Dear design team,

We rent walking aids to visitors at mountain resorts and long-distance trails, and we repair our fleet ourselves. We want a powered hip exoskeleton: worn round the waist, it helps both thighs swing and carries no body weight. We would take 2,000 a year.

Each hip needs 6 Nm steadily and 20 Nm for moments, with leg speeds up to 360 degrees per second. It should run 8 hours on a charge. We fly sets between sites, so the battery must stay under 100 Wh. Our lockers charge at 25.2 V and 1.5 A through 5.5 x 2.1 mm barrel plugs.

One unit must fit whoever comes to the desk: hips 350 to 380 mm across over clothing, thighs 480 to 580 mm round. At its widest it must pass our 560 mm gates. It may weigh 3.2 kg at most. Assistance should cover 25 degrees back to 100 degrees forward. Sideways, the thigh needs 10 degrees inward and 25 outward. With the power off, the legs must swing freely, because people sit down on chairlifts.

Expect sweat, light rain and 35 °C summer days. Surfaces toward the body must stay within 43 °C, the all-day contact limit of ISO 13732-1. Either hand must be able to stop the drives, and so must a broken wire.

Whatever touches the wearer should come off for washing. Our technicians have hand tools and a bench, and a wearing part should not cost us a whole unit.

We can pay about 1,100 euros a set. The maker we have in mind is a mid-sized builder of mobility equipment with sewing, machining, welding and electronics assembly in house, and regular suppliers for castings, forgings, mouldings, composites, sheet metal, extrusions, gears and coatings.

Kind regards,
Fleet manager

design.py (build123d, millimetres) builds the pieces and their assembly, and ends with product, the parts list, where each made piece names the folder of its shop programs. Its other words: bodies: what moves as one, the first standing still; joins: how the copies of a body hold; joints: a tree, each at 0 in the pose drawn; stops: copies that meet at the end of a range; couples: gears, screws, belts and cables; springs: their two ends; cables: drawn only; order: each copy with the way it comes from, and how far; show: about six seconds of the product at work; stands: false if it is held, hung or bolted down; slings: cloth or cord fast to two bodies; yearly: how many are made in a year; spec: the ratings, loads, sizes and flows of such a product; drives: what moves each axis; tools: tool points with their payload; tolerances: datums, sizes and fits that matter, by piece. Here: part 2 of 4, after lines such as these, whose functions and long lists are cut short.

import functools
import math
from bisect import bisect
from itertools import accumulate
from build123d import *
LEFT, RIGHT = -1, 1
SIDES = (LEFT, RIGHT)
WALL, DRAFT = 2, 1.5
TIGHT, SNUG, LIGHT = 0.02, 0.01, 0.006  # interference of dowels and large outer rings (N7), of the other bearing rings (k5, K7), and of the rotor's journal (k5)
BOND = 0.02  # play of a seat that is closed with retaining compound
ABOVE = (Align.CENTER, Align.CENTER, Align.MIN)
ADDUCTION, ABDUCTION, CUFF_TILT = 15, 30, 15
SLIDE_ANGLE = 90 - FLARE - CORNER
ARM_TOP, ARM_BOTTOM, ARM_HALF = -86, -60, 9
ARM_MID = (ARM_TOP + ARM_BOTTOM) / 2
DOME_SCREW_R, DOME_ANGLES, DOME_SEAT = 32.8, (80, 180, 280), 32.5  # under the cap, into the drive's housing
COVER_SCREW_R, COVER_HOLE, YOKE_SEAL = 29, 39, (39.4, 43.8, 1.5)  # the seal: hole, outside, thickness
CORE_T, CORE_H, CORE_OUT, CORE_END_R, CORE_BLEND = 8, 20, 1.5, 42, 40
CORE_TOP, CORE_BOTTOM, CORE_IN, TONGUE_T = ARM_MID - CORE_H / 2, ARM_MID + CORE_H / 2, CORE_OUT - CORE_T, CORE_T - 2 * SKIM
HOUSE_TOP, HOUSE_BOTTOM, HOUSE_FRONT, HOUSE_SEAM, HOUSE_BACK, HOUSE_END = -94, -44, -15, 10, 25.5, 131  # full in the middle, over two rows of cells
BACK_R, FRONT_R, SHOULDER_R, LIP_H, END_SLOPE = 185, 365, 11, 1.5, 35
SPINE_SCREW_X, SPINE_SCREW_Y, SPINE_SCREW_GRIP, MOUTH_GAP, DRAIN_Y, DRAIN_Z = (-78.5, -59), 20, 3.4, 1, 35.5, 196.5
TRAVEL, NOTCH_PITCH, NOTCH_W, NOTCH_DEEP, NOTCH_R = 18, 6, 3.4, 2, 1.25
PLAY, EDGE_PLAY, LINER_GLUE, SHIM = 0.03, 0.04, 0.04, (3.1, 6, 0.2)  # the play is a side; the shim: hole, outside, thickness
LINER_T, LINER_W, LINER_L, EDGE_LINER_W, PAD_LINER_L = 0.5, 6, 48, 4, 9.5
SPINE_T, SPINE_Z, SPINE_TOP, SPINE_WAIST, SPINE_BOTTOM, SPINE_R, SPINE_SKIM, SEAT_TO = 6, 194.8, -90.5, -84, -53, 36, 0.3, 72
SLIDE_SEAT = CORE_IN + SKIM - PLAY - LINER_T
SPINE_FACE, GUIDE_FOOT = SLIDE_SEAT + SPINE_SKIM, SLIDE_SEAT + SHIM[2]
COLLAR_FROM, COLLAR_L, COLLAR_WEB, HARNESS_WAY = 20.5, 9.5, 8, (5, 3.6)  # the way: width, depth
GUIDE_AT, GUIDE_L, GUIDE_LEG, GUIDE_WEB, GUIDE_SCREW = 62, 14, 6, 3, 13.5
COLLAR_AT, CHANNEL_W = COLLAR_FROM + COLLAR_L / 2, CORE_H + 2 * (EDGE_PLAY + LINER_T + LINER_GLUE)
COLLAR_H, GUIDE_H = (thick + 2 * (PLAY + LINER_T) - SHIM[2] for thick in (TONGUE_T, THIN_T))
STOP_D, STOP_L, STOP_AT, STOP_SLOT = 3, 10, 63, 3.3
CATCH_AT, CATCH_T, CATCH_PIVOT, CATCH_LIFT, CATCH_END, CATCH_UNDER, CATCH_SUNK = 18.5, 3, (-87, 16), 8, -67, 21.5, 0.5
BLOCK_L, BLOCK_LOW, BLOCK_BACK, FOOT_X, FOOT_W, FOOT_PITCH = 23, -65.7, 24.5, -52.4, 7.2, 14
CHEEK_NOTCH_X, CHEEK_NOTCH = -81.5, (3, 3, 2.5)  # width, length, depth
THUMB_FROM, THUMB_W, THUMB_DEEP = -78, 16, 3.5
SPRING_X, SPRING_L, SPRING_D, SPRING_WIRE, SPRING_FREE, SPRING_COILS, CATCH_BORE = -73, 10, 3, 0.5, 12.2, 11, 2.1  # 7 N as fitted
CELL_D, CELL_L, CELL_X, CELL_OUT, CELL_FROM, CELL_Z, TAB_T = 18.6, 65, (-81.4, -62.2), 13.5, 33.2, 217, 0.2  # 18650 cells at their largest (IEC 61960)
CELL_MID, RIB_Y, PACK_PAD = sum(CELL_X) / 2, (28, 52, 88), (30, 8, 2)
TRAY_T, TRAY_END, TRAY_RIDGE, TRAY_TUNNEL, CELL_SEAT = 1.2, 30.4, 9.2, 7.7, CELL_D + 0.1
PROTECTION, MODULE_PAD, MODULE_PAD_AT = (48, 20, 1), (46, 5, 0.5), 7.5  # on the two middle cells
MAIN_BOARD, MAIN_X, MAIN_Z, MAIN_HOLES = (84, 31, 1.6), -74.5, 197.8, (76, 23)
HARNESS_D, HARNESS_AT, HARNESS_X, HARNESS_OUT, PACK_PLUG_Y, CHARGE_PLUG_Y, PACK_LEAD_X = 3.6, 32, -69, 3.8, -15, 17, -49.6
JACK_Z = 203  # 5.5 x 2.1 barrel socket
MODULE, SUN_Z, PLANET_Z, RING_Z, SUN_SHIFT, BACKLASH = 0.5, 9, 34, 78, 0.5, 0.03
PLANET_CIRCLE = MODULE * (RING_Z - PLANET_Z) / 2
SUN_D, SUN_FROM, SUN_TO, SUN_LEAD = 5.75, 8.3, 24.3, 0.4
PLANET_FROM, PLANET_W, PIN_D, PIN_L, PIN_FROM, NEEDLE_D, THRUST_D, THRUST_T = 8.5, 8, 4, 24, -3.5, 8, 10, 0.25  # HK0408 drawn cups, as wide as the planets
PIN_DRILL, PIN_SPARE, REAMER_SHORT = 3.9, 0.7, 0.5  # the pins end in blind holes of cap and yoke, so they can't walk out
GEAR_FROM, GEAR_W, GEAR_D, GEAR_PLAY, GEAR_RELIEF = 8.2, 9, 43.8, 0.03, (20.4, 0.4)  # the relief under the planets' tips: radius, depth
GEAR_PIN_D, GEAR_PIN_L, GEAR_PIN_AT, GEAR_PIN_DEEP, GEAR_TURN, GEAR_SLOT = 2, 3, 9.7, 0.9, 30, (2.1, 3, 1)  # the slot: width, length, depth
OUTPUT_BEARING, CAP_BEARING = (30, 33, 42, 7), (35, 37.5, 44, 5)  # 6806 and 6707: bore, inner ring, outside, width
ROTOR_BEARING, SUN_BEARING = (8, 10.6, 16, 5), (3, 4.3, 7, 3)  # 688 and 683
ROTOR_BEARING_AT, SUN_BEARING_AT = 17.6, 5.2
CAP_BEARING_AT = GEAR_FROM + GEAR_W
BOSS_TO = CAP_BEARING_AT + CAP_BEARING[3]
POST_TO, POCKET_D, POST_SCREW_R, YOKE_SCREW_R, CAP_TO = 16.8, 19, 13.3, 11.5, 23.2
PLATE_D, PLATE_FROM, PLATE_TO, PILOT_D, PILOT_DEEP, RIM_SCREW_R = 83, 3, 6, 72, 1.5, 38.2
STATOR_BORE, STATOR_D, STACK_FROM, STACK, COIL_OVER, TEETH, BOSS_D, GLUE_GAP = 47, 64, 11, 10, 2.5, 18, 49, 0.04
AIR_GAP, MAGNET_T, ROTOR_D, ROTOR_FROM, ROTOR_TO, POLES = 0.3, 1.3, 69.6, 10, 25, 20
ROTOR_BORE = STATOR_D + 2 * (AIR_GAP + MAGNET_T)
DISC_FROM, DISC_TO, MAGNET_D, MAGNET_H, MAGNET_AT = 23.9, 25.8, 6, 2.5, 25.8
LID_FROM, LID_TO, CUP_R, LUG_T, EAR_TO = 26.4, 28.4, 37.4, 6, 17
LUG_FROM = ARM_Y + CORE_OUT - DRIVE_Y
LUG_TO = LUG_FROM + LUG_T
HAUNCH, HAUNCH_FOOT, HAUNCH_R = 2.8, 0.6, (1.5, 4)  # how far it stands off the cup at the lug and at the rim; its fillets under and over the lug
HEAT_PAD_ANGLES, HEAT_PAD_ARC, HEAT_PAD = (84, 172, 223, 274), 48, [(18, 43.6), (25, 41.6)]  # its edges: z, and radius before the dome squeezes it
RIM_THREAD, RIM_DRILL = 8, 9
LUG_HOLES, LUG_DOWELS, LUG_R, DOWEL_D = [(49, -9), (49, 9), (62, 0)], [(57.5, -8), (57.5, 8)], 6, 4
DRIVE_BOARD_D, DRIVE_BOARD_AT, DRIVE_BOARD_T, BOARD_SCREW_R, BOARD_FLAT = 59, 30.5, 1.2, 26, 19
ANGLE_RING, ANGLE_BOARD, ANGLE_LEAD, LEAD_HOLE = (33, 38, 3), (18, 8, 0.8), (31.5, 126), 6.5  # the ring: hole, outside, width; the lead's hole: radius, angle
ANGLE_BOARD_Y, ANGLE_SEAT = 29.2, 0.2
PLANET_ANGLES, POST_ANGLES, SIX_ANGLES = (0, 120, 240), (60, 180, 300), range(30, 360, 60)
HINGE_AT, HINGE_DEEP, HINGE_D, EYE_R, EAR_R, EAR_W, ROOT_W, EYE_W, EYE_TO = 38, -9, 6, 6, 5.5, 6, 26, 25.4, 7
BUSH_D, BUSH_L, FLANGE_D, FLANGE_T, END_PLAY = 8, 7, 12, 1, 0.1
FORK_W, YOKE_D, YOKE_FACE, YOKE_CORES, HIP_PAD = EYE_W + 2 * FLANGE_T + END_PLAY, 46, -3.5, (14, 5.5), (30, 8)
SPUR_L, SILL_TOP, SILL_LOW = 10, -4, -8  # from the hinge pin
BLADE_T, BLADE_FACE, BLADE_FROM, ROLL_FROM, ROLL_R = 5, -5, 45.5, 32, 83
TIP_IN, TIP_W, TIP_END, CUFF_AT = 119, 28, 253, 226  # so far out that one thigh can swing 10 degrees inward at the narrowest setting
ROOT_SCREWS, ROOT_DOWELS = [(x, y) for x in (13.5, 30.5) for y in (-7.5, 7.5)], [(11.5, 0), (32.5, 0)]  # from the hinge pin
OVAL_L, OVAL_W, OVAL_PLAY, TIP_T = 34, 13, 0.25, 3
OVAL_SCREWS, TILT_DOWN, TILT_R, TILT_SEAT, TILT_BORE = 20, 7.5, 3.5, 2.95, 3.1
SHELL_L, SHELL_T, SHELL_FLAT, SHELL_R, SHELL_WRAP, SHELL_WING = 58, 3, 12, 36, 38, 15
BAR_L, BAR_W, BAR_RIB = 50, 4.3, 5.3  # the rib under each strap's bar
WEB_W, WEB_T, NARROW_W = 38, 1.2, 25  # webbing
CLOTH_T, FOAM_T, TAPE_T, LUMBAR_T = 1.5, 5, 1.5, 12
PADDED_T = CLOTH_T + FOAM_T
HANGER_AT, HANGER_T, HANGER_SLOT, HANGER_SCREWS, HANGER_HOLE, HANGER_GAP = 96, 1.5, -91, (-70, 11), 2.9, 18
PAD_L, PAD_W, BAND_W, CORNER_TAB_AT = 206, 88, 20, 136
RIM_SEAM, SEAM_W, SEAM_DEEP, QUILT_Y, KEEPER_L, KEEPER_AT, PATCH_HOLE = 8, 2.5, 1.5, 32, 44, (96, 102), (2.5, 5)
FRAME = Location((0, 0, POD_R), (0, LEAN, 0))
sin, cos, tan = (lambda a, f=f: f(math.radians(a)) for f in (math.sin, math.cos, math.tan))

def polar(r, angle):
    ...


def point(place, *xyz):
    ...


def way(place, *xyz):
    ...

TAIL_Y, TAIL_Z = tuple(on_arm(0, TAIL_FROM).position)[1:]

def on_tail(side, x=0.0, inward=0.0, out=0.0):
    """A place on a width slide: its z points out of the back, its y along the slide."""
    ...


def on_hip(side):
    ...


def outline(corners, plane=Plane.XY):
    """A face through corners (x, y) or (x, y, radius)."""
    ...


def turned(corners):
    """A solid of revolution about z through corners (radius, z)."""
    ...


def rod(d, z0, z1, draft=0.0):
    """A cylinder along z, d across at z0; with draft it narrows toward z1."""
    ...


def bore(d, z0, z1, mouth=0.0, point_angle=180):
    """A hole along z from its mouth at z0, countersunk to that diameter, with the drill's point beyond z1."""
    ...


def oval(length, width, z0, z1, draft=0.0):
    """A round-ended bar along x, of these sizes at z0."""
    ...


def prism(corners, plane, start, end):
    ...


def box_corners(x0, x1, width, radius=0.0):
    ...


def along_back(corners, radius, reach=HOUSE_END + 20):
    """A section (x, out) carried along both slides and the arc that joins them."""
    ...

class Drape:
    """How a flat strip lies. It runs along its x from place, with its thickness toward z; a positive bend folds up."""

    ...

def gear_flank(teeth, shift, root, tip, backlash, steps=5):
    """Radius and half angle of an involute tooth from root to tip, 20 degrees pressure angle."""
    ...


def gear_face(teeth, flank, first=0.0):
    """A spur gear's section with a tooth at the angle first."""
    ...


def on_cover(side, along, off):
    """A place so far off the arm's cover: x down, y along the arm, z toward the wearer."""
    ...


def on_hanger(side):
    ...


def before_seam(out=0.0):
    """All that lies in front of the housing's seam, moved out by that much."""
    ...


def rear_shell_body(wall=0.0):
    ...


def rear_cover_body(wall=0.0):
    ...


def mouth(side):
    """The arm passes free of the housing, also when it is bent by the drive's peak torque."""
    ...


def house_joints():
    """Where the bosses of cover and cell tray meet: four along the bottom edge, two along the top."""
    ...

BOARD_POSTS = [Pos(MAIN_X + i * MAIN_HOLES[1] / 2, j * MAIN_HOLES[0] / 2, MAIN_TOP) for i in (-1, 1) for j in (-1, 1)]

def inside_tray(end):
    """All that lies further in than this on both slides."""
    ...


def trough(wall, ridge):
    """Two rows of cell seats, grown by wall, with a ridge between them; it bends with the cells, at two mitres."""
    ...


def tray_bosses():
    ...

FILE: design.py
def make_cell_tray():
    """With the rear shell it makes a closed battery case, which stands clear of spine and guides and carries the main board.
    Its end walls lie between the pack's terminals and the catch blocks; the harnesses run under its ridge."""
    top, bottom, rim = HOUSE_TOP + WALL / 2, HOUSE_BOTTOM - WALL / 2, HOUSE_SEAM + LIP_H
    skirt = HOUSE_BOTTOM - WALL - 0.2
    flange = along_back([(top, rim), (top, rim - TRAY_T), (skirt - TRAY_T, rim - TRAY_T), (skirt - TRAY_T + 0.1, HOUSE_SEAM - 2), (skirt - 0.1, HOUSE_SEAM - 2), (skirt, rim - TRAY_T), (bottom, rim - TRAY_T), (bottom, rim)], BACK_R)
    seats, bosses = trough(TRAY_T, TRAY_TUNNEL) & before_seam(LIP_H / 2), tray_bosses()
    ends = rear_shell_body(WALL + 0.1).cut(before_seam(LIP_H / 2), inside_tray(TRAY_END + TRAY_T))
    room = trough(0, TRAY_RIDGE) & inside_tray(TRAY_END + TRAY_T)
    with BuildPart() as tray:
        add([flange, seats, *ends.solids()])
        add(inside_tray(TRAY_END), mode=Mode.INTERSECT)
        add(bosses)
        add(room, mode=Mode.SUBTRACT)
        add([p * rod(1.85, 0, 8.6, 0.7) for p in house_joints()] + [p * rod(1.85, 0, 5.6, 0.7) for p in BOARD_POSTS], mode=Mode.SUBTRACT)
        add(Pos(PACK_LEAD_X, PACK_PLUG_Y) * Rot(0, 0, 90) * oval(5, 2, 210, 220, 1), mode=Mode.SUBTRACT)  # sealed with silicone round the two leads
    return tray.part


JACK = Pos(HOUSE_BOTTOM - 0.18, 0, JACK_Z) * Rot(0, 91, 0)
SPINE_SCREWS = [Pos(x, side * SPINE_SCREW_Y, SPINE_Z - SPINE_T - SPINE_SCREW_GRIP) * Rot(180, 0, 0) for side in SIDES for x in SPINE_SCREW_X]


def rear_cover_outside():
    """The wells of the housing screws and the countersinks over the spine."""
    wells = [joint * turned([(0, 1), (1.2, 1), (1.25, -1.5), (2.3, -1.5), (2.6, -30), (0, -30)]) for joint in house_joints()]
    return wells + [seat * turned([(0, 3), (3.5, 3), (3.4, 0), (1.7, -1.7), (1.65, -4), (0, -4)]) for seat in SPINE_SCREWS]


def floor_holes():
    """For the charge socket, and two drains; the right one lies in line with the buzzer."""
    return [JACK * rod(8.1, -3, 40, -1), *(Pos(HOUSE_BOTTOM, side * DRAIN_Y, DRAIN_Z) * Rot(0, 90, 0) * rod(3, -3, 40, -1) for side in SIDES)]


def make_rear_cover():
    skin, room, clip = rear_cover_body(), rear_cover_body(WALL), rear_cover_body(WALL / 2)
    bosses = [joint * rod(6.8, 0, -30, -0.6) & clip for joint in house_joints()] + [seat * rod(10, -SPINE_SCREW_GRIP, -0.8, -DRAFT) for seat in SPINE_SCREWS]
    with BuildPart() as cover:
        add(skin & before_seam())
        add(room, mode=Mode.SUBTRACT)
        add(bosses)
        add([*rear_cover_outside(), *floor_holes(), *map(mouth, SIDES)], mode=Mode.SUBTRACT)
    return cover.part


def spine_drape():
    """The spine's right half; its underside faces the cells."""
    wing = on_tail(RIGHT, 0, 0, SPINE_FACE)
    return Drape(Location(Plane((0, 0, SPINE_Z), x_dir=(0, 1, 0), z_dir=(0, 0, -1))), SPINE_T).onto(wing.position, way(wing, 0, 0, -1), SPINE_R)


def spine_tail():
    """Where the right slide begins, along the blank."""
    drape = spine_drape()
    return drape.run + point(drape.at(0).inverse(), *on_tail(RIGHT).position).X


def spine_blank():
    tail = spine_tail()
    shoulder, step, end = tail - GUIDE_AT - GUIDE_L / 2, tail - COLLAR_FROM, tail - CATCH_AT + BLOCK_L / 2
    foot = (FOOT_X - FOOT_W / 2 - 0.4, FOOT_X + FOOT_W / 2 + 0.4)
    return [(0, SPINE_WAIST), (shoulder - 8, SPINE_WAIST, 8), (shoulder + 1, SPINE_TOP, 4), (step, SPINE_TOP, 2), (step, foot[0], 2), (end, foot[0], 2), (end, foot[1], 2),
            (end - BLOCK_L + 0.5, foot[1], 2), (end - BLOCK_L - 3.5, SPINE_BOTTOM, 4), (0, SPINE_BOTTOM)]


def guide_screws(side):
    """Two for the collar, two for the guide."""
    return [on_tail(side, ARM_MID + i * GUIDE_SCREW, s, SPINE_FACE - SPINE_T) for s in (COLLAR_AT, GUIDE_AT) for i in (-1, 1)]


def foot_screws(side):
    return [on_tail(side, FOOT_X, CATCH_AT + j * FOOT_PITCH / 2, SPINE_FACE - SPINE_T) for j in (-1, 1)]


def slide_shims(side):
    """Under the feet of collar and guide; their thickness is picked with a feeler gauge, and changed when the liners have worn."""
    return [seat * Pos(0, 0, SPINE_T - SPINE_SKIM) for seat in guide_screws(side)]


def spine_liners(side):
    """Under the tongue's two edges."""
    return [on_tail(side, ARM_MID + i * (CORE_H - LINER_W) / 2, COLLAR_FROM + LINER_L / 2, SLIDE_SEAT) for i in (-1, 1)]


def on_channels(side):
    """The feet of collar and guide, each with its channel's height."""
    return [(on_tail(side, ARM_MID, s, GUIDE_FOOT), high) for s, high in ((COLLAR_AT, COLLAR_H), (GUIDE_AT, GUIDE_H))]


def guide_liners(side):
    """Over the tongue's two edges."""
    return [foot * Pos(i * (CORE_H - LINER_W) / 2, 0, high - LINER_T) for foot, high in on_channels(side) for i in (-1, 1)]


def edge_liners(side):
    """Beside them. They are bonded round a gauge of the tongue's width and play, so the glue takes up what channel and strip stray."""
    return [foot * Pos(i * (CORE_H / 2 + EDGE_PLAY), 0, high / 2) * Rot(0, i * 90, 0) for foot, high in on_channels(side) for i in (-1, 1)]


def spine_holes():
    """Each hole as its mouth, with its diameter and countersink."""
    holes = [(seat, 3.4, 6.8) for side in SIDES for seat in guide_screws(side) + foot_screws(side)]
    holes += [(on_tail(side, ARM_MID, STOP_AT, SPINE_FACE - SPINE_T), STOP_D - TIGHT, 0) for side in SIDES]
    holes += [(Pos(x, side * SPINE_SCREW_Y, SPINE_Z - SPINE_T), 3, 0) for side in SIDES for x in SPINE_SCREW_X]
    return [(spine_drape().place.inverse() * seat, d, sunk) for seat, d, sunk in holes]


def make_spine():
    """Each wing has a milled seat for liners, collar, guide and catch block."""
    drape = spine_drape()
    half = drape.solid(spine_blank())
    seat = drape.place.inverse() * on_tail(RIGHT, ARM_MID, SEAT_TO / 2, SLIDE_SEAT) * prism(box_corners(-30, 30, SEAT_TO), Plane.XY, 0, 1)
    with BuildPart() as spine:
        add(half)
        add(seat, mode=Mode.SUBTRACT)
        mirror(about=Plane.YZ)
        add([mouth * bore(d, 0, SPINE_T + 1, sunk) for mouth, d, sunk in spine_holes()], mode=Mode.SUBTRACT)
    return spine.part


def channel_section(high, web, way=None):
    """way: a groove in the web for the harness."""
    inner, outer = CHANNEL_W / 2, CHANNEL_W / 2 + GUIDE_LEG
    groove = [(way[0] / 2, high + way[1], way[0] / 2), (way[0] / 2, high)] if way else []
    half = [*groove, (inner, high), (inner, 0), (outer, 0), (outer, high + web)]
    return half + [(-c[0], *c[1:]) for c in half[::-1]]


COLLAR, GUIDE = (COLLAR_H, COLLAR_WEB, HARNESS_WAY), (GUIDE_H, GUIDE_WEB, None)


def make_channel(sizes, length):
    with BuildPart() as channel:
        with BuildSketch(Plane.XZ):
            add(outline(channel_section(*sizes)))
        extrude(amount=length / 2, both=True)
        with GridLocations(2 * GUIDE_SCREW, 0, 2, 1):
            Hole(1.5)
    return channel.part


def make_slide_collar():
    """With the spine it closes round the thick part of the tongue, and takes the hip's torque as two forces of 1,600 N at the peak."""
    return make_channel(COLLAR, COLLAR_L)


def make_slide_guide():
    """It keeps the tongue's thin end in line, 37 behind the collar, so the arm slides even with the hand on the pod."""
    return make_channel(GUIDE, GUIDE_L)


def block_section():
    low, high = FOOT_X - FOOT_W / 2, FOOT_X + FOOT_W / 2
    return [(HOUSE_TOP, HOUSE_SEAM + 0.1, 0.5), (low, HOUSE_SEAM + 0.1, 0.5), (low, SLIDE_SEAT, 0.5), (high, SLIDE_SEAT, 0.5), (high, HOUSE_SEAM + 1, 2), (high - 5, HOUSE_SEAM + 5, 3),
            (BLOCK_LOW, HOUSE_SEAM + 5, 1), (BLOCK_LOW, BLOCK_BACK, 0.5), (HOUSE_TOP, BLOCK_BACK, SHOULDER_R)]


SLOT_W, SLOT_THROUGH = CATCH_T + 0.2, -79
SLOT_FLOOR = CATCH_PIVOT[1] + (CATCH_UNDER - CATCH_PIVOT[1]) * cos(CATCH_LIFT) - (CATCH_END - CATCH_PIVOT[0]) * sin(CATCH_LIFT)


def make_catch_block():
    """The catch lies in its slot; a hollow round the catch's end lets the thumb press it in, and each cheek has a notch in its edge."""
    with BuildPart() as block:
        with BuildSketch(Plane.XZ):
            add(outline(block_section()))
        extrude(amount=BLOCK_L / 2, both=True)
        with BuildSketch(Plane.XY.offset(SLOT_FLOOR)):
            Rectangle(-2 * HOUSE_TOP + 2, SLOT_W)
        extrude(amount=10, mode=Mode.SUBTRACT)
        with BuildSketch():
            with Locations((SLOT_THROUGH - 10, 0)):
                SlotOverall(20, SLOT_W)
        extrude(amount=SLOT_FLOOR, mode=Mode.SUBTRACT)
        with BuildSketch(Plane.XY.offset(BLOCK_BACK - THUMB_DEEP)):
            add(outline(box_corners(THUMB_FROM, BLOCK_LOW + 10, THUMB_W, 4)))
        extrude(amount=THUMB_DEEP, mode=Mode.SUBTRACT)
        with BuildSketch(Plane.XY.offset(BLOCK_BACK - CHEEK_NOTCH[2])):
            with Locations([(CHEEK_NOTCH_X, j * BLOCK_L / 2) for j in (-1, 1)]):
                SlotOverall(2 * CHEEK_NOTCH[1], CHEEK_NOTCH[0], rotation=90)
        extrude(amount=CHEEK_NOTCH[2], mode=Mode.SUBTRACT)
        add(Pos(SPRING_X, 0) * bore(SLOT_W, SLOT_FLOOR, CATCH_UNDER - SPRING_L), mode=Mode.SUBTRACT)
        add(Pos(CATCH_PIVOT[0], 0, CATCH_PIVOT[1]) * Rot(90, 0, 0) * rod(2 - TIGHT, -BLOCK_L, BLOCK_L), mode=Mode.SUBTRACT)
        add([Pos(FOOT_X, j * FOOT_PITCH / 2) * bore(3, SLIDE_SEAT, SLIDE_SEAT + 7.5) for j in (-1, 1)], mode=Mode.SUBTRACT)
        add([Pos(FOOT_X, j * FOOT_PITCH / 2) * bore(2.5, SLIDE_SEAT, SLIDE_SEAT + 10, 0, 118) for j in (-1, 1)], mode=Mode.SUBTRACT)
    return block.part


def catch_blank():
    """Tooth, nose over the arm's tail, pivot, and the thumb arm down the back. The tooth seats on the notch's round corners; the cheeks stand above the rest, so a chair's back doesn't press it."""
    tooth = CORE_TOP + NOTCH_DEEP - NOTCH_R + math.sqrt(NOTCH_R ** 2 - (NOTCH_R - (NOTCH_W - CATCH_T) / 2) ** 2)
    under, top, back = ARM_TOP - 0.5, HOUSE_TOP + CATCH_SUNK, BLOCK_BACK - CATCH_SUNK
    return [(tooth, -4.2, 0.4), (tooth, -1.8, 0.4), (under, -1.6, 0.4), (under, HOUSE_SEAM, 1), (-81.5, 14, 3), (-80.5, CATCH_UNDER, 1.5), (CATCH_END, CATCH_UNDER), (CATCH_END, back, 1.5),
            (top, back, SHOULDER_R - CATCH_SUNK), (top, HOUSE_SEAM + 0.6, 1), (-90, HOUSE_SEAM + 0.4, 0.6), (-88.6, -4.2, 1)]


def make_catch():
    with BuildPart() as catch:
        with BuildSketch():
            add(outline(catch_blank()))
            with Locations(CATCH_PIVOT):
                Circle(CATCH_BORE / 2, mode=Mode.SUBTRACT)
        extrude(amount=CATCH_T)
    return catch.part


def make_catch_spring():
    with BuildPart() as spring:
        Cylinder(SPRING_D / 2, SPRING_L, align=ABOVE)
        Hole(SPRING_D / 2 - SPRING_WIRE)
    return spring.part


ON_MAIN_BOARD = Pos(MAIN_X, 0, MAIN_Z) * Rot(0, 0, 90)
ON_MODULE_PADS = Pos(CELL_MID, 0, CELL_Z + CELL_D / 2 - 0.1) * Rot(0, 0, 90)
ON_PROTECTION = ON_MODULE_PADS * Pos(0, 0, MODULE_PAD[2])


def make_protection_module():
    """It lies across the groove between the middle cells, in which the pack's leads run; its parts are 1.3 high at most."""
    with BuildPart() as board:
        with BuildSketch():
            RectangleRounded(*PROTECTION[:2], 2)
        extrude(amount=PROTECTION[2])
    return board.part


def make_main_board():
    with BuildPart() as board:
        with BuildSketch():
            RectangleRounded(*MAIN_BOARD[:2], 2)
            with GridLocations(*MAIN_HOLES, 2, 2):
                Circle(1.35, mode=Mode.SUBTRACT)
        extrude(amount=MAIN_BOARD[2])
    return board.part


# Hip drive: an outer-rotor motor with one planetary stage inside its stator
def ring_of(radius, angles, z=0.0):
    return [Pos(*polar(radius, a), z) for a in angles]


def plate_profile():
    """Flange, pilot and boss; inside, the cap bearing's seat, the ring gear's smaller one, a shoulder that is relieved under the planets, and the output bearing's seat."""
    seat, upper, gear, width = (OUTPUT_BEARING[2] - TIGHT) / 2, (CAP_BEARING[2] - TIGHT) / 2, (GEAR_D + GEAR_PLAY) / 2, OUTPUT_BEARING[3]
    relief, floor = GEAR_RELIEF[0], GEAR_FROM - GEAR_RELIEF[1]
    boss, stator = BOSS_D / 2, STATOR_BORE / 2 - GLUE_GAP
    outside = [(boss, 0), (boss, PLATE_FROM), (PLATE_D / 2 - 0.3, PLATE_FROM), (PLATE_D / 2, PLATE_FROM + 0.3), (PLATE_D / 2, PLATE_TO), (PILOT_D / 2 - 0.02, PLATE_TO), (PILOT_D / 2 - 0.02, PLATE_TO + 0.7),
               (PILOT_D / 2 - 0.32, PLATE_TO + 1), (boss, PLATE_TO + 1), (boss, STACK_FROM), (stator, STACK_FROM), (stator, BOSS_TO - 0.3), (stator - 0.3, BOSS_TO)]
    inside = [(upper + 0.3, BOSS_TO), (upper, BOSS_TO - 0.3), (upper, CAP_BEARING_AT), (gear, CAP_BEARING_AT - 0.3), (gear, GEAR_FROM), (relief, GEAR_FROM), (relief, floor), (19.5, floor),
              (19.5, width), (seat, width), (seat, 0.4), (seat + 0.4, 0)]
    return outside + inside


def gear_pins(radius):
    """Three pins through the plate's boss key the ring gear; z points to the axis."""
    return [Rot(0, 0, a) * Pos(radius, 0, GEAR_PIN_AT) * Rot(0, -90, 0) for a in POST_ANGLES]


def make_drive_plate():
    with BuildPart() as plate:
        with BuildSketch(Plane.XZ):
            add(outline(plate_profile()))
        revolve()
        add([p * bore(2.9, PLATE_FROM, PLATE_TO + 1, 5.7) for p in ring_of(RIM_SCREW_R, SIX_ANGLES)], mode=Mode.SUBTRACT)
        add([p * bore(2.5, PLATE_FROM, PLATE_TO + 2) for p in ring_of(COVER_SCREW_R, POST_ANGLES)], mode=Mode.SUBTRACT)
        add([p * bore(GEAR_PIN_D - TIGHT, 0, GEAR_PIN_L + 1) for p in gear_pins(BOSS_D / 2)], mode=Mode.SUBTRACT)
        add(Pos(*polar(*ANGLE_LEAD)) * bore(LEAD_HOLE, PLATE_FROM, PLATE_TO + 2), mode=Mode.SUBTRACT)
    return plate.part


LUG_FLANK = [(LUG_HOLES[0][0] + 6, 15, LUG_R), (39.5, 16.2, LUG_R), (27, 24.5)]  # at its root the lug flares round the two nearest ears
LUG_CORNERS = [*((x, -y, *r) for x, y, *r in LUG_FLANK[::-1]), (LUG_HOLES[2][0] + 11, 0, LUG_R), *LUG_FLANK]
LEAD_NOTCH, LID_WINDOW_R, LID_WINDOW_D, LUG_SLOPE_FROM, LUG_SLOPE = 121, 20, 24, 51, 9


def housing_room(stock=0.0):
    """The rotor's room; as cast, the pilot bore isn't there."""
    r = ROTOR_D / 2 + 0.45
    rim = [(r + (LID_FROM - PLATE_TO + 2) * tan(1), PLATE_TO - 2)] if stock else [(PILOT_D / 2, PLATE_TO - 2), (PILOT_D / 2, PLATE_TO + PILOT_DEEP), (r + (LID_FROM - PLATE_TO - PILOT_DEEP) * tan(1), PLATE_TO + PILOT_DEEP)]
    return turned([(0, PLATE_TO - 2), *rim, (r, LID_FROM, 0.8), (5.2, LID_FROM), (5, LID_TO + 0.5), (0, LID_TO + 0.5)])


def housing_lug(rim):
    """A haunch on either face leads the lug's bending past the cup's thin wall, into lid and rim."""
    plan, root, inner, top = outline(LUG_CORNERS, Plane.XY.offset(LUG_FROM)), CUP_R + HAUNCH, CUP_R - 1, LID_TO - 1
    block = Solid.extrude_taper(plan, (0, 0, LID_TO - LUG_FROM), 2).fuse(Solid.extrude_taper(-plan, (0, 0, -LUG_FROM), 2))
    foot = root - (HAUNCH - HAUNCH_FOOT) * (LUG_FROM - rim) / (LUG_FROM - PLATE_TO)
    section = [(inner, rim), (foot, rim), (root, LUG_FROM, HAUNCH_R[0]),
               (PLATE_D, LUG_FROM), (PLATE_D, LUG_TO), (root, LUG_TO, HAUNCH_R[1]), (inner, top)]
    return (block & turned(section)) - Pos(LUG_SLOPE_FROM, 0, LUG_TO) * Rot(0, LUG_SLOPE, 0) * prism(box_corners(-5, 30, 40), Plane.XY, 0, 10)


def housing_outside(stock=0.0):
    """Cup, ears, lug and the bosses for board and dome, drafted both ways from the lug's underside; the harness climbs over the lug's sloping tip. stock is what the mill takes off the rim."""
    rim, part = PLATE_TO - stock, LUG_FROM
    cup = turned([(0, rim), (CUP_R - (part - rim) * tan(DRAFT), rim), (CUP_R, part), (CUP_R - (LID_TO - part) * tan(1), LID_TO, 1.5), (0, LID_TO)])
    ears = [p * turned([(0, rim), (2.9 - (part - rim) * tan(2), rim), (2.9, part), (2.75, EAR_TO), (0, EAR_TO)]) for p in ring_of(RIM_SCREW_R, SIX_ANGLES)]
    bosses = [p * rod(5.4, LID_TO - 1, DRIVE_BOARD_AT, 3) for p in ring_of(BOARD_SCREW_R, POST_ANGLES)] + [p * rod(5, LID_TO - 1, DOME_SEAT, 3) for p in ring_of(DOME_SCREW_R, DOME_ANGLES)]
    return cup.fuse(*ears, housing_lug(rim), *bosses)


def lead_notch():
    return Rot(0, 0, LEAD_NOTCH) * prism([(-5, PLATE_TO - 2), (5, PLATE_TO - 2), (4.6, ROTOR_FROM + 0.5, 1), (-4.6, ROTOR_FROM + 0.5, 1)], Plane.YZ, 30, 40)


def lid_windows():
    """Through them the turning rotor stirs the winding's warm air against the pod's whole wall, which is sealed."""
    return [p * rod(LID_WINDOW_D, LID_FROM - 1, LID_TO + 0.5, 3) for p in ring_of(LID_WINDOW_R, PLANET_ANGLES)]


def make_drive_housing():
    outside = housing_outside()
    with BuildPart() as housing:
        add(outside)
        add([housing_room(), lead_notch(), *lid_windows()], mode=Mode.SUBTRACT)
        add([p * hole for p in ring_of(RIM_SCREW_R, SIX_ANGLES) for hole in (bore(2.5, PLATE_TO, PLATE_TO + RIM_THREAD), bore(2.05, PLATE_TO, PLATE_TO + RIM_DRILL, 0, 118))], mode=Mode.SUBTRACT)
        add([Pos(x, y) * bore(4, LUG_FROM - 1, LUG_TO + 1) for x, y in LUG_HOLES], mode=Mode.SUBTRACT)
        add([Pos(x, y) * bore(DOWEL_D - TIGHT, LUG_FROM, LUG_TO + 1, DOWEL_D + 0.5) for x, y in LUG_DOWELS], mode=Mode.SUBTRACT)
        add([p * bore(2, DRIVE_BOARD_AT, LID_FROM - 1) for p in ring_of(BOARD_SCREW_R, POST_ANGLES)], mode=Mode.SUBTRACT)
        add([p * bore(2, DOME_SEAT, LID_FROM - 1) for p in ring_of(DOME_SCREW_R, DOME_ANGLES)], mode=Mode.SUBTRACT)
    return housing.part


def make_heat_pad():
    """It leads the heat from the drive's cup to the dome, which squeezes it by a quarter to a third."""
    cup = lambda z: CUP_R - (z - LUG_FROM) * tan(1)
    with BuildPart() as pad:
        with BuildSketch(Plane.XZ):
            add(outline([(r, z, 1) for z, r in HEAT_PAD] + [(cup(z), z) for z, _ in HEAT_PAD[::-1]]))
        revolve(revolution_arc=HEAT_PAD_ARC)
    return pad.part


SUN_FLANK = (SUN_Z, SUN_SHIFT, MODULE * (SUN_Z / 2 - 1.25 + SUN_SHIFT), SUN_D / 2, BACKLASH)
SUN_PHASE = Rot(0, 0, 180 / SUN_Z)  # a gap faces each planet
PLANET_D, SUN_JOURNAL = MODULE * (PLANET_Z + 2), SUN_BEARING[0] - BOND


def toothed_hole(teeth, flank, first=0.0):
    """The corners of a broach with that many teeth."""
    return [polar(r, first + 360 * k / teeth + a) for k in range(teeth) for r, a in [(r, -a) for r, a in flank] + flank[::-1]]


def ring_teeth():
    return toothed_hole(RING_Z, gear_flank(RING_Z, 0, MODULE * (RING_Z / 2 - 0.8), MODULE * (RING_Z / 2 + 1.25), -BACKLASH, 2))


ON_RING_GEAR = Pos(0, 0, GEAR_FROM) * Rot(0, 0, GEAR_TURN)  # each pin's slot lies behind a tooth
GEAR_SLOT_ANGLES = [a - GEAR_TURN for a in POST_ANGLES]


def make_ring_gear():
    """It slips into its bore and is turned until its three open slots drop over the pins."""
    width, length, deep = GEAR_SLOT
    with BuildPart() as gear:
        with BuildSketch(Plane.XZ):
            add(outline([(18, 0), (GEAR_D / 2 - 0.3, 0), (GEAR_D / 2, 0.3), (GEAR_D / 2, GEAR_W), (18, GEAR_W)]))
        revolve()
        with BuildSketch():
            add(outline(ring_teeth()))
        extrude(amount=GEAR_W, mode=Mode.SUBTRACT)
        add([Rot(0, 0, a) * Pos(GEAR_D / 2, 0, 0) * Rot(0, -90, 0) * oval(2 * length, width, -1, deep) for a in GEAR_SLOT_ANGLES], mode=Mode.SUBTRACT)
    return gear.part


def make_planet():
    with BuildPart() as gear:
        with BuildSketch():
            add(gear_face(PLANET_Z, gear_flank(PLANET_Z, 0, PLANET_D / 2 - 2.25 * MODULE, PLANET_D / 2, BACKLASH)))
        extrude(amount=PLANET_W)
        with Locations((0, 0, PLANET_W)):
            CounterSinkHole((NEEDLE_D - TIGHT) / 2, NEEDLE_D / 2 + 0.3, counter_sink_angle=90)
    return gear.part


def make_sun():
    """Its teeth run on as a spline into the rotor hub; their chamfered ends find the planets' gaps, and the journal slips into its bearing without a press."""
    with BuildPart() as sun:
        with BuildSketch(Plane.XY.offset(SUN_FROM)):
            add(gear_face(SUN_Z, gear_flank(*SUN_FLANK)))
        extrude(amount=SUN_TO - SUN_FROM)
        add(turned([(SUN_D / 2 - SUN_LEAD - 0.2, SUN_FROM - 0.2), (SUN_D, SUN_FROM - 0.2), (SUN_D, SUN_FROM + SUN_LEAD + SUN_D / 2)]), mode=Mode.SUBTRACT)
        with BuildSketch(Plane.XZ):
            add(outline([(0, SUN_BEARING_AT), (1.2, SUN_BEARING_AT), (SUN_JOURNAL / 2, SUN_BEARING_AT + 0.3), (SUN_JOURNAL / 2, SUN_FROM), (0, SUN_FROM)]))
        revolve()
    return sun.part


def spline_teeth():
    teeth, shift, root, tip, _ = SUN_FLANK
    return toothed_hole(teeth, gear_flank(teeth, shift, root + 0.125, tip + 0.05, -0.03, 4))


def hub_profile():
    """Journal, disc and the step that enters the rotor ring; a pocket on top takes the encoder magnet."""
    journal, top = (ROTOR_BEARING[0] + LIGHT) / 2, ROTOR_BEARING_AT + ROTOR_BEARING[3]
    return [(1.9, ROTOR_BEARING_AT), (journal - 0.3, ROTOR_BEARING_AT), (journal, ROTOR_BEARING_AT + 0.3), (journal, top), (5.2, top), (5.2, DISC_FROM),
            (ROTOR_BORE / 2 - 0.32, DISC_FROM), (ROTOR_BORE / 2 - 0.02, DISC_FROM + 0.3), (ROTOR_BORE / 2 - 0.02, ROTOR_TO), (ROTOR_D / 2, ROTOR_TO), (ROTOR_D / 2, DISC_TO),
            (4.2, DISC_TO), (4.2, MAGNET_AT + 1.2), (MAGNET_D / 2 + 0.05, MAGNET_AT + 1.2), (MAGNET_D / 2 + 0.05, MAGNET_AT), (1.9, MAGNET_AT)]


HUB_VENT_R, HUB_VENT_D = 21, 17


def make_rotor_hub():
    with BuildPart() as hub:
        with BuildSketch(Plane.XZ):
            add(outline(hub_profile()))
        revolve()
        with BuildSketch():
            add(outline(spline_teeth()))
            with PolarLocations(HUB_VENT_R, 6):
                Circle(HUB_VENT_D / 2)
        extrude(amount=LID_TO, mode=Mode.SUBTRACT)
    return hub.part

def carrier_profile():
    seat, shoulder, width = OUTPUT_BEARING[0] + SNUG, OUTPUT_BEARING[1], OUTPUT_BEARING[3]
    return [(0, 0), (seat / 2 - 0.4, 0), (seat / 2, 0.4), (seat / 2, width), (shoulder / 2, width), (shoulder / 2, POST_TO), (0, POST_TO)]


def make_carrier():
    with BuildPart() as carrier:
        with BuildSketch(Plane.XZ):
            add(outline(carrier_profile()))
        revolve()
        with BuildSketch(Plane.XY.offset(GEAR_FROM)):
            Circle(POCKET_D / 2 - 0.5)
            with PolarLocations(PLANET_CIRCLE, 3):
                Circle(POCKET_D / 2)
        extrude(amount=POST_TO, mode=Mode.SUBTRACT)
        add([bore(SUN_BEARING[2] - SNUG, GEAR_FROM, SUN_BEARING_AT), bore(5, GEAR_FROM, SUN_BEARING_AT - 0.5)], mode=Mode.SUBTRACT)
        add([p * bore(PIN_D - TIGHT, GEAR_FROM, 0, PIN_D + 0.5) for p in ring_of(PLANET_CIRCLE, PLANET_ANGLES)], mode=Mode.SUBTRACT)
        add([p * bore(3, GEAR_FROM, 0) for p in ring_of(YOKE_SCREW_R, SIX_ANGLES)], mode=Mode.SUBTRACT)
        add([p * hole for p in ring_of(POST_SCREW_R, POST_ANGLES) for hole in (bore(3, POST_TO, POST_TO - 7), bore(2.5, POST_TO, POST_TO - 9, 0, 140))], mode=Mode.SUBTRACT)
    return carrier.part


def cap_profile():
    seat, shoulder, bore_r = CAP_BEARING[0] + SNUG, CAP_BEARING[1], (ROTOR_BEARING[2] + BOND) / 2
    return [(7, POST_TO), (seat / 2 - 0.3, POST_TO), (seat / 2, POST_TO + 0.3), (seat / 2, BOSS_TO), (shoulder / 2, BOSS_TO), (shoulder / 2, CAP_TO), (bore_r + 0.3, CAP_TO), (bore_r, CAP_TO - 0.3), (bore_r, ROTOR_BEARING_AT), (7, ROTOR_BEARING_AT)]


def pin_socket(face, end, point_angle):
    """A reamed blind hole from that face, for a planet pin that ends there."""
    inward = math.copysign(1, end - face)
    bottom = end + inward * PIN_SPARE
    return bore(PIN_D + TIGHT, face, bottom - inward * REAMER_SHORT, PIN_D + 0.5).fuse(bore(PIN_DRILL, face, bottom, 0, point_angle))


def make_carrier_cap():
    with BuildPart() as cap:
        with BuildSketch(Plane.XZ):
            add(outline(cap_profile()))
        revolve()
        add([p * pin_socket(POST_TO, PIN_FROM + PIN_L, 118) for p in ring_of(PLANET_CIRCLE, PLANET_ANGLES)], mode=Mode.SUBTRACT)
        add([p * bore(3.4, CAP_TO, POST_TO, 6.8) for p in ring_of(POST_SCREW_R, POST_ANGLES)], mode=Mode.SUBTRACT)
    return cap.part


def make_drive_board():
    """Round, with a flat toward the arm, where the plugs go in."""
    with BuildPart() as board:
        with BuildSketch():
            Circle(DRIVE_BOARD_D / 2)
            with Locations((BOARD_FLAT + 10, 0)):
                Rectangle(20, DRIVE_BOARD_D, mode=Mode.SUBTRACT)
            with PolarLocations(BOARD_SCREW_R, 3, POST_ANGLES[0]):
                Circle(1.1, mode=Mode.SUBTRACT)
        extrude(amount=DRIVE_BOARD_T)
    return board.part


def make_angle_board():
    """It lies on the arm's cover, whose warmth it reads, as well as the ring magnet on the yoke."""
    with BuildPart() as board:
        with BuildSketch():
            RectangleRounded(*ANGLE_BOARD[:2], 1)
        extrude(amount=ANGLE_BOARD[2])
    return board.part


ON_ANGLE_BOARD = Pos(0, -ANGLE_BOARD_Y, ANGLE_SEAT)


def make_stator():
    """18 teeth on a laminated ring."""
    with BuildPart() as stator:
        with BuildSketch():
            Circle(STATOR_D / 2)
            Circle(STATOR_D / 2 - 0.9, mode=Mode.SUBTRACT)
            with PolarLocations(STATOR_D / 2, TEETH, 180 / TEETH):
                Rectangle(4, 2, mode=Mode.SUBTRACT)
            with PolarLocations((STATOR_D + STATOR_BORE) / 4, TEETH):
                Rectangle((STATOR_D - STATOR_BORE) / 2 - 1, 3.6)
            Circle(STATOR_BORE / 2 + 1.8)
            Circle(STATOR_BORE / 2, mode=Mode.SUBTRACT)
        extrude(amount=STACK)
    return stator.part


def make_winding():
    """A coil round each tooth, joined by the ring of their leads."""
    inner = STATOR_BORE / 2 + 1.9
    with BuildPart() as coil:
        with BuildSketch(Plane.YZ.offset(inner)):
            with Locations((0, STACK / 2)):
                RectangleRounded(8.2, STACK + 2 * COIL_OVER, 3)
                Rectangle(3.6, STACK, mode=Mode.SUBTRACT)
        extrude(amount=5.3)
    with BuildPart() as winding:
        with PolarLocations(0, TEETH):
            add(coil.part)
        add(turned([(inner + 0.6, -2.2), (inner + 1.8, -2.2), (inner + 1.8, -1.2), (inner + 0.6, -1.2)]))
    return winding.part


def make_rotor_ring():
    """A steel ring with 20 magnets."""
    with BuildPart() as rotor:
        Cylinder(ROTOR_D / 2, ROTOR_TO - ROTOR_FROM, align=ABOVE)
        Hole(ROTOR_BORE / 2)
        with BuildSketch(Plane.XY.offset(STACK_FROM - ROTOR_FROM - 0.5)):
            Circle(ROTOR_BORE / 2 + 0.2)
            Circle(STATOR_D / 2 + AIR_GAP, mode=Mode.SUBTRACT)
            with PolarLocations(ROTOR_BORE / 2, POLES):
                Rectangle(5, 1.8, mode=Mode.SUBTRACT)
        extrude(amount=STACK + 1)
    return rotor.part


# Yoke, lever and cuff.
FORK_FLOOR, RELIEF_W, POCKET_FROM = HINGE_AT - EYE_R, 4, HINGE_AT - SPUR_L - 2.5


def spur_pocket():
    """The lever root's spur swings in it, and lands on its floor, the sill."""
    return Solid.extrude_taper(outline(box_corners(POCKET_FROM, FORK_FLOOR + 2.5, FORK_W + 0.4, 1.5), Plane.XY.offset(HINGE_DEEP + SILL_TOP)), (0, 0, 11), -2)


def yoke_outside(stock=0.0):
    """Cored boss, disc, fork and its two ribs, drafted both ways from the hinge's plane; stock is what the mill takes off the boss."""
    part, half, low, boss = HINGE_DEEP, FORK_W / 2 + EAR_W, HINGE_DEEP + SILL_LOW, ANGLE_RING[0] / 2 - 0.1
    disc = turned([(0, part), (YOKE_D / 2, part), (YOKE_D / 2 - 0.2, YOKE_FACE, 1), (boss, YOKE_FACE, 0.5), (boss - 0.15, stock), (0, stock)])
    side = [(5, part), (5.5, part + EAR_R), (HINGE_AT + EAR_R - 0.3, part + EAR_R, EAR_R - 0.6), (HINGE_AT + EAR_R, part), (HINGE_AT + EAR_R - 0.3, part - EAR_R + 1, 4), (FORK_FLOOR + 1, low, 4), (POCKET_FROM - 3, low, 4)]
    rim = [(half - EAR_R * tan(2), part + EAR_R), (half, part), (half + SILL_LOW * tan(2), low)]
    between_ribs = Solid.extrude_taper(outline(box_corners(-5, POCKET_FROM - 4, FORK_W + 4, 2), Plane.XY.offset(part)), (0, 0, SILL_LOW - 1), -4)
    fork = prism(side, Plane.XZ, -half, half) & prism(rim + [(-y, z) for y, z in rim[::-1]], Plane.YZ, 0, 50)
    spots = [(0, 0, YOKE_CORES[0]), *((*polar(YOKE_SCREW_R, a), YOKE_CORES[1]) for a in POST_ANGLES)]
    return disc.fuse(fork.cut(between_ribs, spur_pocket())).cut(*(Pos(x, y) * rod(d, 1, part + 3, 3) for x, y, d in spots))


def fork_gap():
    return prism([(FORK_FLOOR, -FORK_W / 2, 1.5), (60, -FORK_W / 2), (60, FORK_W / 2), (FORK_FLOOR, FORK_W / 2, 1.5)], Plane.XY, -20, 0)


def fork_reliefs():
    """The cutter runs on into the floor at both corners, which makes room for the lever root's square edges."""
    return [Pos(FORK_FLOOR + 1, j * (FORK_W - RELIEF_W) / 2) * oval(RELIEF_W + 2, RELIEF_W, -20, 0) for j in (-1, 1)]


def make_yoke():
    outside = yoke_outside()
    with BuildPart() as yoke:
        add(outside)
        add([fork_gap(), *fork_reliefs()], mode=Mode.SUBTRACT)
        add([p * bore(3.4, HINGE_DEEP, 0, 6.8) for p in ring_of(YOKE_SCREW_R, SIX_ANGLES)], mode=Mode.SUBTRACT)
        add([p * pin_socket(0, PIN_FROM, 140) for p in ring_of(PLANET_CIRCLE, PLANET_ANGLES)], mode=Mode.SUBTRACT)
        add(Pos(HINGE_AT, 0, HINGE_DEEP) * Rot(90, 0, 0) * rod(HINGE_D + TIGHT, -30, 30), mode=Mode.SUBTRACT)
    return yoke.part


def make_hip_pad():
    """Closed-cell foam on the yoke, which keeps the wearer off the warm metal; it peels off its tape for washing."""
    with BuildPart() as pad:
        Cylinder(HIP_PAD[0] / 2, HIP_PAD[1] - TAPE_T, align=ABOVE)
    return pad.part


PIN_GRIP, CLIP_T, PIN_PLAY = FORK_W + 2 * EAR_W + 0.4, 0.7, 0.03


def hinge_pin_profile():
    r, end = (HINGE_D - PIN_PLAY) / 2, PIN_GRIP + CLIP_T + 0.05
    return [(0, -1.5), (4.2, -1.5), (4.5, -1.2), (4.5, 0), (r, 0), (r, PIN_GRIP), (2.5, PIN_GRIP), (2.5, end), (r, end), (r, end + 1), (r - 0.5, end + 1.5), (0, end + 1.5)]


def make_hinge_pin():
    with BuildPart() as pin:
        with BuildSketch(Plane.XZ):
            add(outline(hinge_pin_profile()))
        revolve()
    return pin.part


LEAF_FACE, LEAF_T, LEAF_TO = BLADE_FACE - BLADE_T - HINGE_DEEP, 7, 37


def root_section():
    """Eye and leaf. The spur behind the eye lands on the yoke's sill at full abduction, and the heel meets the sill's face at full adduction."""
    swung = lambda angle, x, z: (x * cos(angle) + z * sin(angle), z * cos(angle) - x * sin(angle))
    throat = (EYE_R + SILL_TOP * sin(ABDUCTION + ADDUCTION)) / cos(ABDUCTION + ADDUCTION)
    under, step = LEAF_FACE - LEAF_T, BLADE_FROM - HINGE_AT - 0.3
    return [(*swung(-ADDUCTION, 1 - SPUR_L, EYE_R), 0.8), (*swung(ABDUCTION, -SPUR_L, SILL_TOP), 0.5), (*swung(ABDUCTION, -throat, SILL_TOP), 1), (-(EYE_R + under * sin(ADDUCTION)) / cos(ADDUCTION), under, 0.5),
            (LEAF_TO, under, 2), (LEAF_TO, LEAF_FACE, 0.5), (step, LEAF_FACE), (step, 3.5, 1), (2.5, 5.8, 4), (-1.5, 5.8, 4)]


def on_blade(side, x, y):
    """A hole of the lever root, in the blade's blank; both levers use one root, so its pattern is even about its middle."""
    return Pos(y, side * (HINGE_AT + x))


def make_lever_root():
    """Two dowels take the hip's torque into the blade, and four screws the prying; the faces between them are left bare. The eye's sides are milled for the bushes' flanges."""
    with BuildPart() as root:
        with BuildSketch(Plane.XZ):
            add(outline(root_section()))
            Circle((BUSH_D - TIGHT) / 2, mode=Mode.SUBTRACT)
        extrude(amount=ROOT_W / 2, both=True)
        with Locations([(EYE_TO, j * (EYE_W / 2 + 1), 0) for j in (-1, 1)]):
            Box(ROOT_W, 2, ROOT_W, align=(Align.MAX, Align.CENTER, Align.CENTER), mode=Mode.SUBTRACT)
        chamfer(root.edges().filter_by(lambda e: e.is_closed), 0.4)
        add([Pos(x, y) * bore(4.5, LEAF_FACE - LEAF_T, LEAF_FACE, 9) for x, y in ROOT_SCREWS], mode=Mode.SUBTRACT)
        add([Pos(x, y) * bore(DOWEL_D - TIGHT, LEAF_FACE - LEAF_T, LEAF_FACE, DOWEL_D + 0.5) for x, y in ROOT_DOWELS], mode=Mode.SUBTRACT)
    return root.part


def lever_drape(side):
    """The blade is rolled a quarter turn round the thigh; its blank's x runs forward from the hip's plane."""
    start = on_hip(side) * Location(Plane((0, 0, BLADE_FACE), x_dir=(0, side, 0), z_dir=(0, 0, -1)))
    return Drape(start, BLADE_T).bend(ROLL_FROM, 90, ROLL_R)


def tip_middle():
    return lever_drape(RIGHT).run + TIP_IN - ROLL_R - BLADE_T


def lever_blank(side):
    inner, outer = tip_middle() + TIP_W / 2, tip_middle() - TIP_W / 2
    corners = [(BLADE_FROM, 13, 1), (80, 24, 90), (130, 72, 90), (140, 135, 200), (149, 172, 150), (168, inner, 20), (TIP_END, inner, 13), (TIP_END, outer, 13), (187, outer, 13), (171, 145, 80),
               (168, 84, 80), (122, 18, 160), (76, -17.5, 50), (BLADE_FROM, -14, 1)]
    return [(u, side * v, r) for v, u, r in corners]


def lever_window(side, more=0.0):
    """The oval in the tip, in the blank."""
    half_u, half_v = OVAL_W / 2 + more, OVAL_L / 2 + more
    return [(tip_middle() + i * half_u, side * CUFF_AT + j * half_v, half_u) for i, j in ((1, 1), (-1, 1), (-1, -1), (1, -1))]


def make_lever(side):
    drape = lever_drape(side)
    blade = drape.solid(lever_blank(side))
    with BuildPart() as lever:
        add(blade)
        add(drape.places[-1] * prism(lever_window(side, OVAL_PLAY), Plane.XY, -1, BLADE_T + 1), mode=Mode.SUBTRACT)
        add([on_blade(side, *spot) * bore(4, 0, BLADE_T) for spot in ROOT_SCREWS], mode=Mode.SUBTRACT)
        add([on_blade(side, *spot) * bore(DOWEL_D + TIGHT, BLADE_T, 0, DOWEL_D + 0.5) for spot in ROOT_DOWELS], mode=Mode.SUBTRACT)
    return lever.part


def make_tip_cap():
    """The oval that fills the blade's window; its rim lies on the blade, and the tip block's screws draw it down."""
    with BuildPart() as cap:
        add(oval(OVAL_L + 3, OVAL_W + 3, BLADE_T, BLADE_T + 1.2, 25))
        add(oval(OVAL_L, OVAL_W, BLADE_T, 0.1, 1))
        add(oval(OVAL_L - 3, OVAL_W - 3, 0.1, BLADE_T - 0.5, 1), mode=Mode.SUBTRACT)
        for end in (-1, 1):
            add(Pos(end * OVAL_SCREWS / 2, 0) * rod(4.4, 0, BLADE_T, -1))
            add(Pos(end * OVAL_SCREWS / 2, 0) * rod(1.9, 0, BLADE_T + 0.1, 0.3), mode=Mode.SUBTRACT)
    return cap.part


KEEL_FROM, KEEL_T, SHELL_EAR_T = 8, 3, 3
TIP_FROM, TIP_TO = -30, TIP_END - CUFF_AT


def tip_block_body():
    """It lies under the blade's tip; the shell rocks between its two keels, whose V faces end the tilt."""
    plan = [(TIP_FROM, -TIP_W / 2, 4), (TIP_TO, -TIP_W / 2, 13), (TIP_TO, TIP_W / 2, 13), (TIP_FROM, TIP_W / 2, 4)]
    drop = TILT_R / cos(CUFF_TILT)
    keel = [(-10, -1), (-9, -TILT_DOWN - drop + 9 * tan(CUFF_TILT), 1), (0, -TILT_DOWN - drop, TILT_R), (9, -TILT_DOWN - drop + 9 * tan(CUFF_TILT), 1), (10, -1)]
    with BuildPart() as block:
        add(Solid.extrude_taper(-outline(plan), (0, 0, -TIP_T), 4))
        for end in (-1, 1):
            across = [(end * (KEEL_FROM - 0.1), 0), (end * (KEEL_FROM + KEEL_T + 0.1), 0), (end * (KEEL_FROM + KEEL_T - 0.1), -12), (end * (KEEL_FROM + 0.1), -12)]
            add(prism(keel, Plane.XZ, -15, 15) & prism(across, Plane.YZ, -15, 15))
            add(Pos(end * OVAL_SCREWS / 2, 0) * turned([(0, 0), (1.2, 0), (1.25, -1.8), (2.3, -1.8), (2.35, -TIP_T), (0, -TIP_T)]), mode=Mode.SUBTRACT)
    return block.part


def tilt_hole(d):
    return Pos(0, 0, -TILT_DOWN) * Rot(90, 0, 0) * rod(d, -TIP_W, TIP_W)


def make_tip_block():
    body = tip_block_body()
    with BuildPart() as block:
        add(body)
        add(tilt_hole(TILT_SEAT), mode=Mode.SUBTRACT)
    return block.part


SHELL_TOP = -TILT_DOWN - TILT_R


def shell_drape(lift=0.0, thick=SHELL_T):
    """Half the shell's section, from its middle to one edge; its underside is the face toward the lever."""
    return Drape(Location(Plane((0, 0, SHELL_TOP - lift), x_dir=(0, 1, 0), z_dir=(0, 0, -1))), thick).bend(SHELL_FLAT, SHELL_WRAP, SHELL_R + SHELL_T - lift - thick)


def shell_sheet(lift=0.0, thick=SHELL_T, wing=SHELL_WING + 6, half=SHELL_L):
    drape = shell_drape(lift, thick)
    side = drape.place * drape.solid([(0, -half), (drape.run + wing, -half), (drape.run + wing, half), (0, half)])
    return side.fuse(side.mirror(Plane.XZ))


SHELL_EDGE = shell_drape().at(SHELL_WING).position.Y
SLOT_AT, SLOT_GAP = SHELL_EDGE - 6.5, 3


def shell_plan():
    plan = [(i * (SHELL_L / 2 + 0.5), j * (SHELL_EDGE + 0.1), 7) for i, j in ((1, 1), (-1, 1), (-1, -1), (1, -1))]
    return Solid.extrude_taper(outline(plan, Plane.XY.offset(-45)), (0, 0, 45), 1)


def shell_ears():
    side = [(-6, SHELL_TOP - 1), (-3.2, -TILT_DOWN + TILT_R, 3), (3.2, -TILT_DOWN + TILT_R, 3), (6, SHELL_TOP - 1)]
    inner = KEEL_FROM - 0.3
    across = lambda e: [(e * (inner - SHELL_EAR_T), SHELL_TOP - 1), (e * inner, SHELL_TOP - 1), (e * (inner - 0.15), 0), (e * (inner - SHELL_EAR_T + 0.15), 0)]
    return [prism(side, Plane.XZ, -15, 15) & prism(across(e), Plane.YZ, -15, 15) for e in (-1, 1)]


def shell_slots():
    return [Pos(0, e * SLOT_AT) * oval(WEB_W + 4, SLOT_GAP, -40, 0, -1) for e in (-1, 1)]


def shell_bars():
    """Each strap is sewn round a closed bar, which a rib deepens."""
    edge = shell_drape().at(SHELL_WING).position.Z
    return [Pos(0, e * (SHELL_EDGE - 0.3 - BAR_W / 2)) * oval(BAR_L, BAR_W, edge, edge - BAR_RIB, 3) for e in (-1, 1)]


def thigh_shell_body():
    sheet, ears, bars = shell_sheet(), shell_ears(), shell_bars()
    with BuildPart() as shell:
        add(sheet)
        add(shell_plan(), mode=Mode.INTERSECT)
        add([*ears, *bars])
        add(shell_slots(), mode=Mode.SUBTRACT)
    return shell.part


def make_thigh_shell():
    body = thigh_shell_body()
    with BuildPart() as shell:
        add(body)
        add(tilt_hole(TILT_BORE), mode=Mode.SUBTRACT)
    return shell.part


BELT_R, BELT_CENTRE = FRONT_R + HOUSE_FRONT - TAPE_T, TAIL_Z + TAIL_Y * tan(SLIDE_ANGLE) - FRONT_R / cos(SLIDE_ANGLE)
WING_FROM, WING_ARC, WING_R, WING_L, PANEL_L = 1.5, 17.5, 62, 566, 150
WING_FOLD = {LEFT: (31, 42, 40, 0), RIGHT: (73, 46, 40, -26)}  # place, angle, radius and skew of the fold below the hanger
PANEL_FOLD = {LEFT: (33, 40, 47, 0), RIGHT: (75, 42, 47, -26)}
UP, FOLD_R, PLUG_H = (0, 0, 1), 1.3, 7


def on_belt(angle, x=0.0, inward=0.0):
    """A place on the back of the belt, that many degrees to the right: x along it, z toward the wearer."""
    return FRAME * Pos(x, 0, BELT_CENTRE) * Rot(-angle, 0, 0) * Location(Plane((0, 0, BELT_R - inward), x_dir=(0, math.copysign(1, angle), 0), z_dir=(0, 0, -1)))


def strip(drape, tail, width, radius=0.0):
    return drape, box_corners(0, drape.run + tail, width, radius)


def strap_end(drape, corners):
    """Where a buckle's half sits on the end of its strap."""
    return drape.on(-1, corners[1][0] - 12, 0, WEB_T)


def wing_back(side):
    """The wing as far as the flat beside the hanger."""
    flat = FRAME * on_hanger(side) * Pos(0, 0, HANGER_GAP)
    return Drape(on_belt(side * WING_FROM) * Pos(-PADDED_T, 0, 0), PADDED_T).bend(PADDED_T, WING_ARC, BELT_R - PADDED_T).onto(flat.position, way(flat, *UP), WING_R)


def wing(side):
    drape = wing_back(side).bend(*WING_FOLD[side]).onto((0, 0, PADDED_T * (side == LEFT)), UP, 14)
    corners = [(0, -103), (150, -103, 200), (235, -122, 150), (350, -116, 200), (WING_L + 16, -58, 18), (WING_L - 10, 30, 18), (345, -26, 200), (225, -60, 120), (150, -38, 200), (0, -38)]
    return drape, [(c[0], side * c[1], *c[2:]) for c in corners]


def panel(side):
    """The elastic panel that draws the wing in and carries the waist strap."""
    drape = Drape(wing_back(side).at(0, 0, -CLOTH_T), CLOTH_T).bend(*PANEL_FOLD[side])
    corners = [(0, -122, 8), (54, -142, 40), (96, -126, 100), (PANEL_L, -100, 10), (PANEL_L, -64, 10), (124, -12, 20), (50, -44, 100), (0, -58, 8)]
    return drape, [(c[0], side * c[1], *c[2:]) for c in corners]


def waist_strap(side):
    """Sewn on the panel's end; the left one is the long one, which the wearer draws through its plug."""
    start = panel(side)[0].on(-1, PANEL_L - 34, -side * 84, -WEB_T)
    if side == LEFT:
        drape = Drape(start, WEB_T).onto((0, 0, 0), UP, 5).bend(60, 180, FOLD_R, -45).bend(17, -90, 5).bend(77, 196, 16)
        return strip(drape.bend(14, -24, 20, 30), 30, NARROW_W)
    return strip(Drape(start, WEB_T).bend(20, -180, FOLD_R, 45), 46, NARROW_W)


def keeper_band():
    """An elastic band on the panel, under which the waist strap's spare end is tucked."""
    return Drape(Location(), WEB_T), box_corners(0, KEEPER_L, WEB_W, 1)


def on_keeper(side):
    """Square to the panel's top edge."""
    return panel(side)[0].on(-1, KEEPER_AT[0], -side * KEEPER_AT[1], -WEB_T) * Rot(0, 0, side * 112) * Pos(-KEEPER_L / 2, 0, 0)


def belt_tab(side):
    """A closed loop round the hanger's bar, with both ends sewn on the belt."""
    seat = FRAME * on_hanger(side)
    rise = HANGER_GAP - CLOTH_T
    drape, leg = Drape(seat * Pos(HANGER_SLOT + 26, 0, rise) * Rot(0, 180, 0), WEB_T), rise - WEB_T - 2
    return strip(drape.bend(22.9, 90, 2).bend(leg, -180, 2.1).bend(leg, 90, 2), 16, NARROW_W)


def corner_tab(side):
    """Sewn on the wing, it keeps the belt in the arm's corner."""
    foot = wing_back(side).within(1, 0.8, side * (ARM_TOP + 20))
    seat = on_cover(side, CORNER_TAB_AT, 0.6)
    drape = Drape(Location(Plane(foot.position, x_dir=way(FRAME, -1, 0, 0), z_dir=way(foot, 0, 0, -1))), WEB_T).bend(20, 90, 2)
    return strip(drape.onto((FRAME * seat).position, way(FRAME * seat, *UP), 2), 20, BAND_W)


def carry_loop():
    """Its right half, from the middle down to the belt."""
    middle = FRAME * Location(Plane((-137, 0, 205), x_dir=(0, 1, 0), z_dir=(cos(42), 0, -sin(42))))
    leg = on_belt(11.5, 0, -WEB_T)
    return strip(Drape(middle, WEB_T).bend(8, 52, 38).onto(leg.position, way(leg, *UP), 4), 26, NARROW_W - 5)


def tag():
    start = wing_back(LEFT).within(1, 0.33, 97, -0.5)
    return strip(Drape(start * Pos(-3, 0, 0), 0.5).bend(3, 21, WING_R + PADDED_T), 3, 15, 1)


def label():
    """Inside the right wing, over its fold."""
    (after, angle, radius, skew), start, across = WING_FOLD[RIGHT], 22, -101
    drape = Drape(wing_back(RIGHT).at(start, across, PADDED_T), 0.5).bend(after - start - across * tan(skew), angle, radius - 0.5, skew)
    return strip(drape, 28, 30, 1)
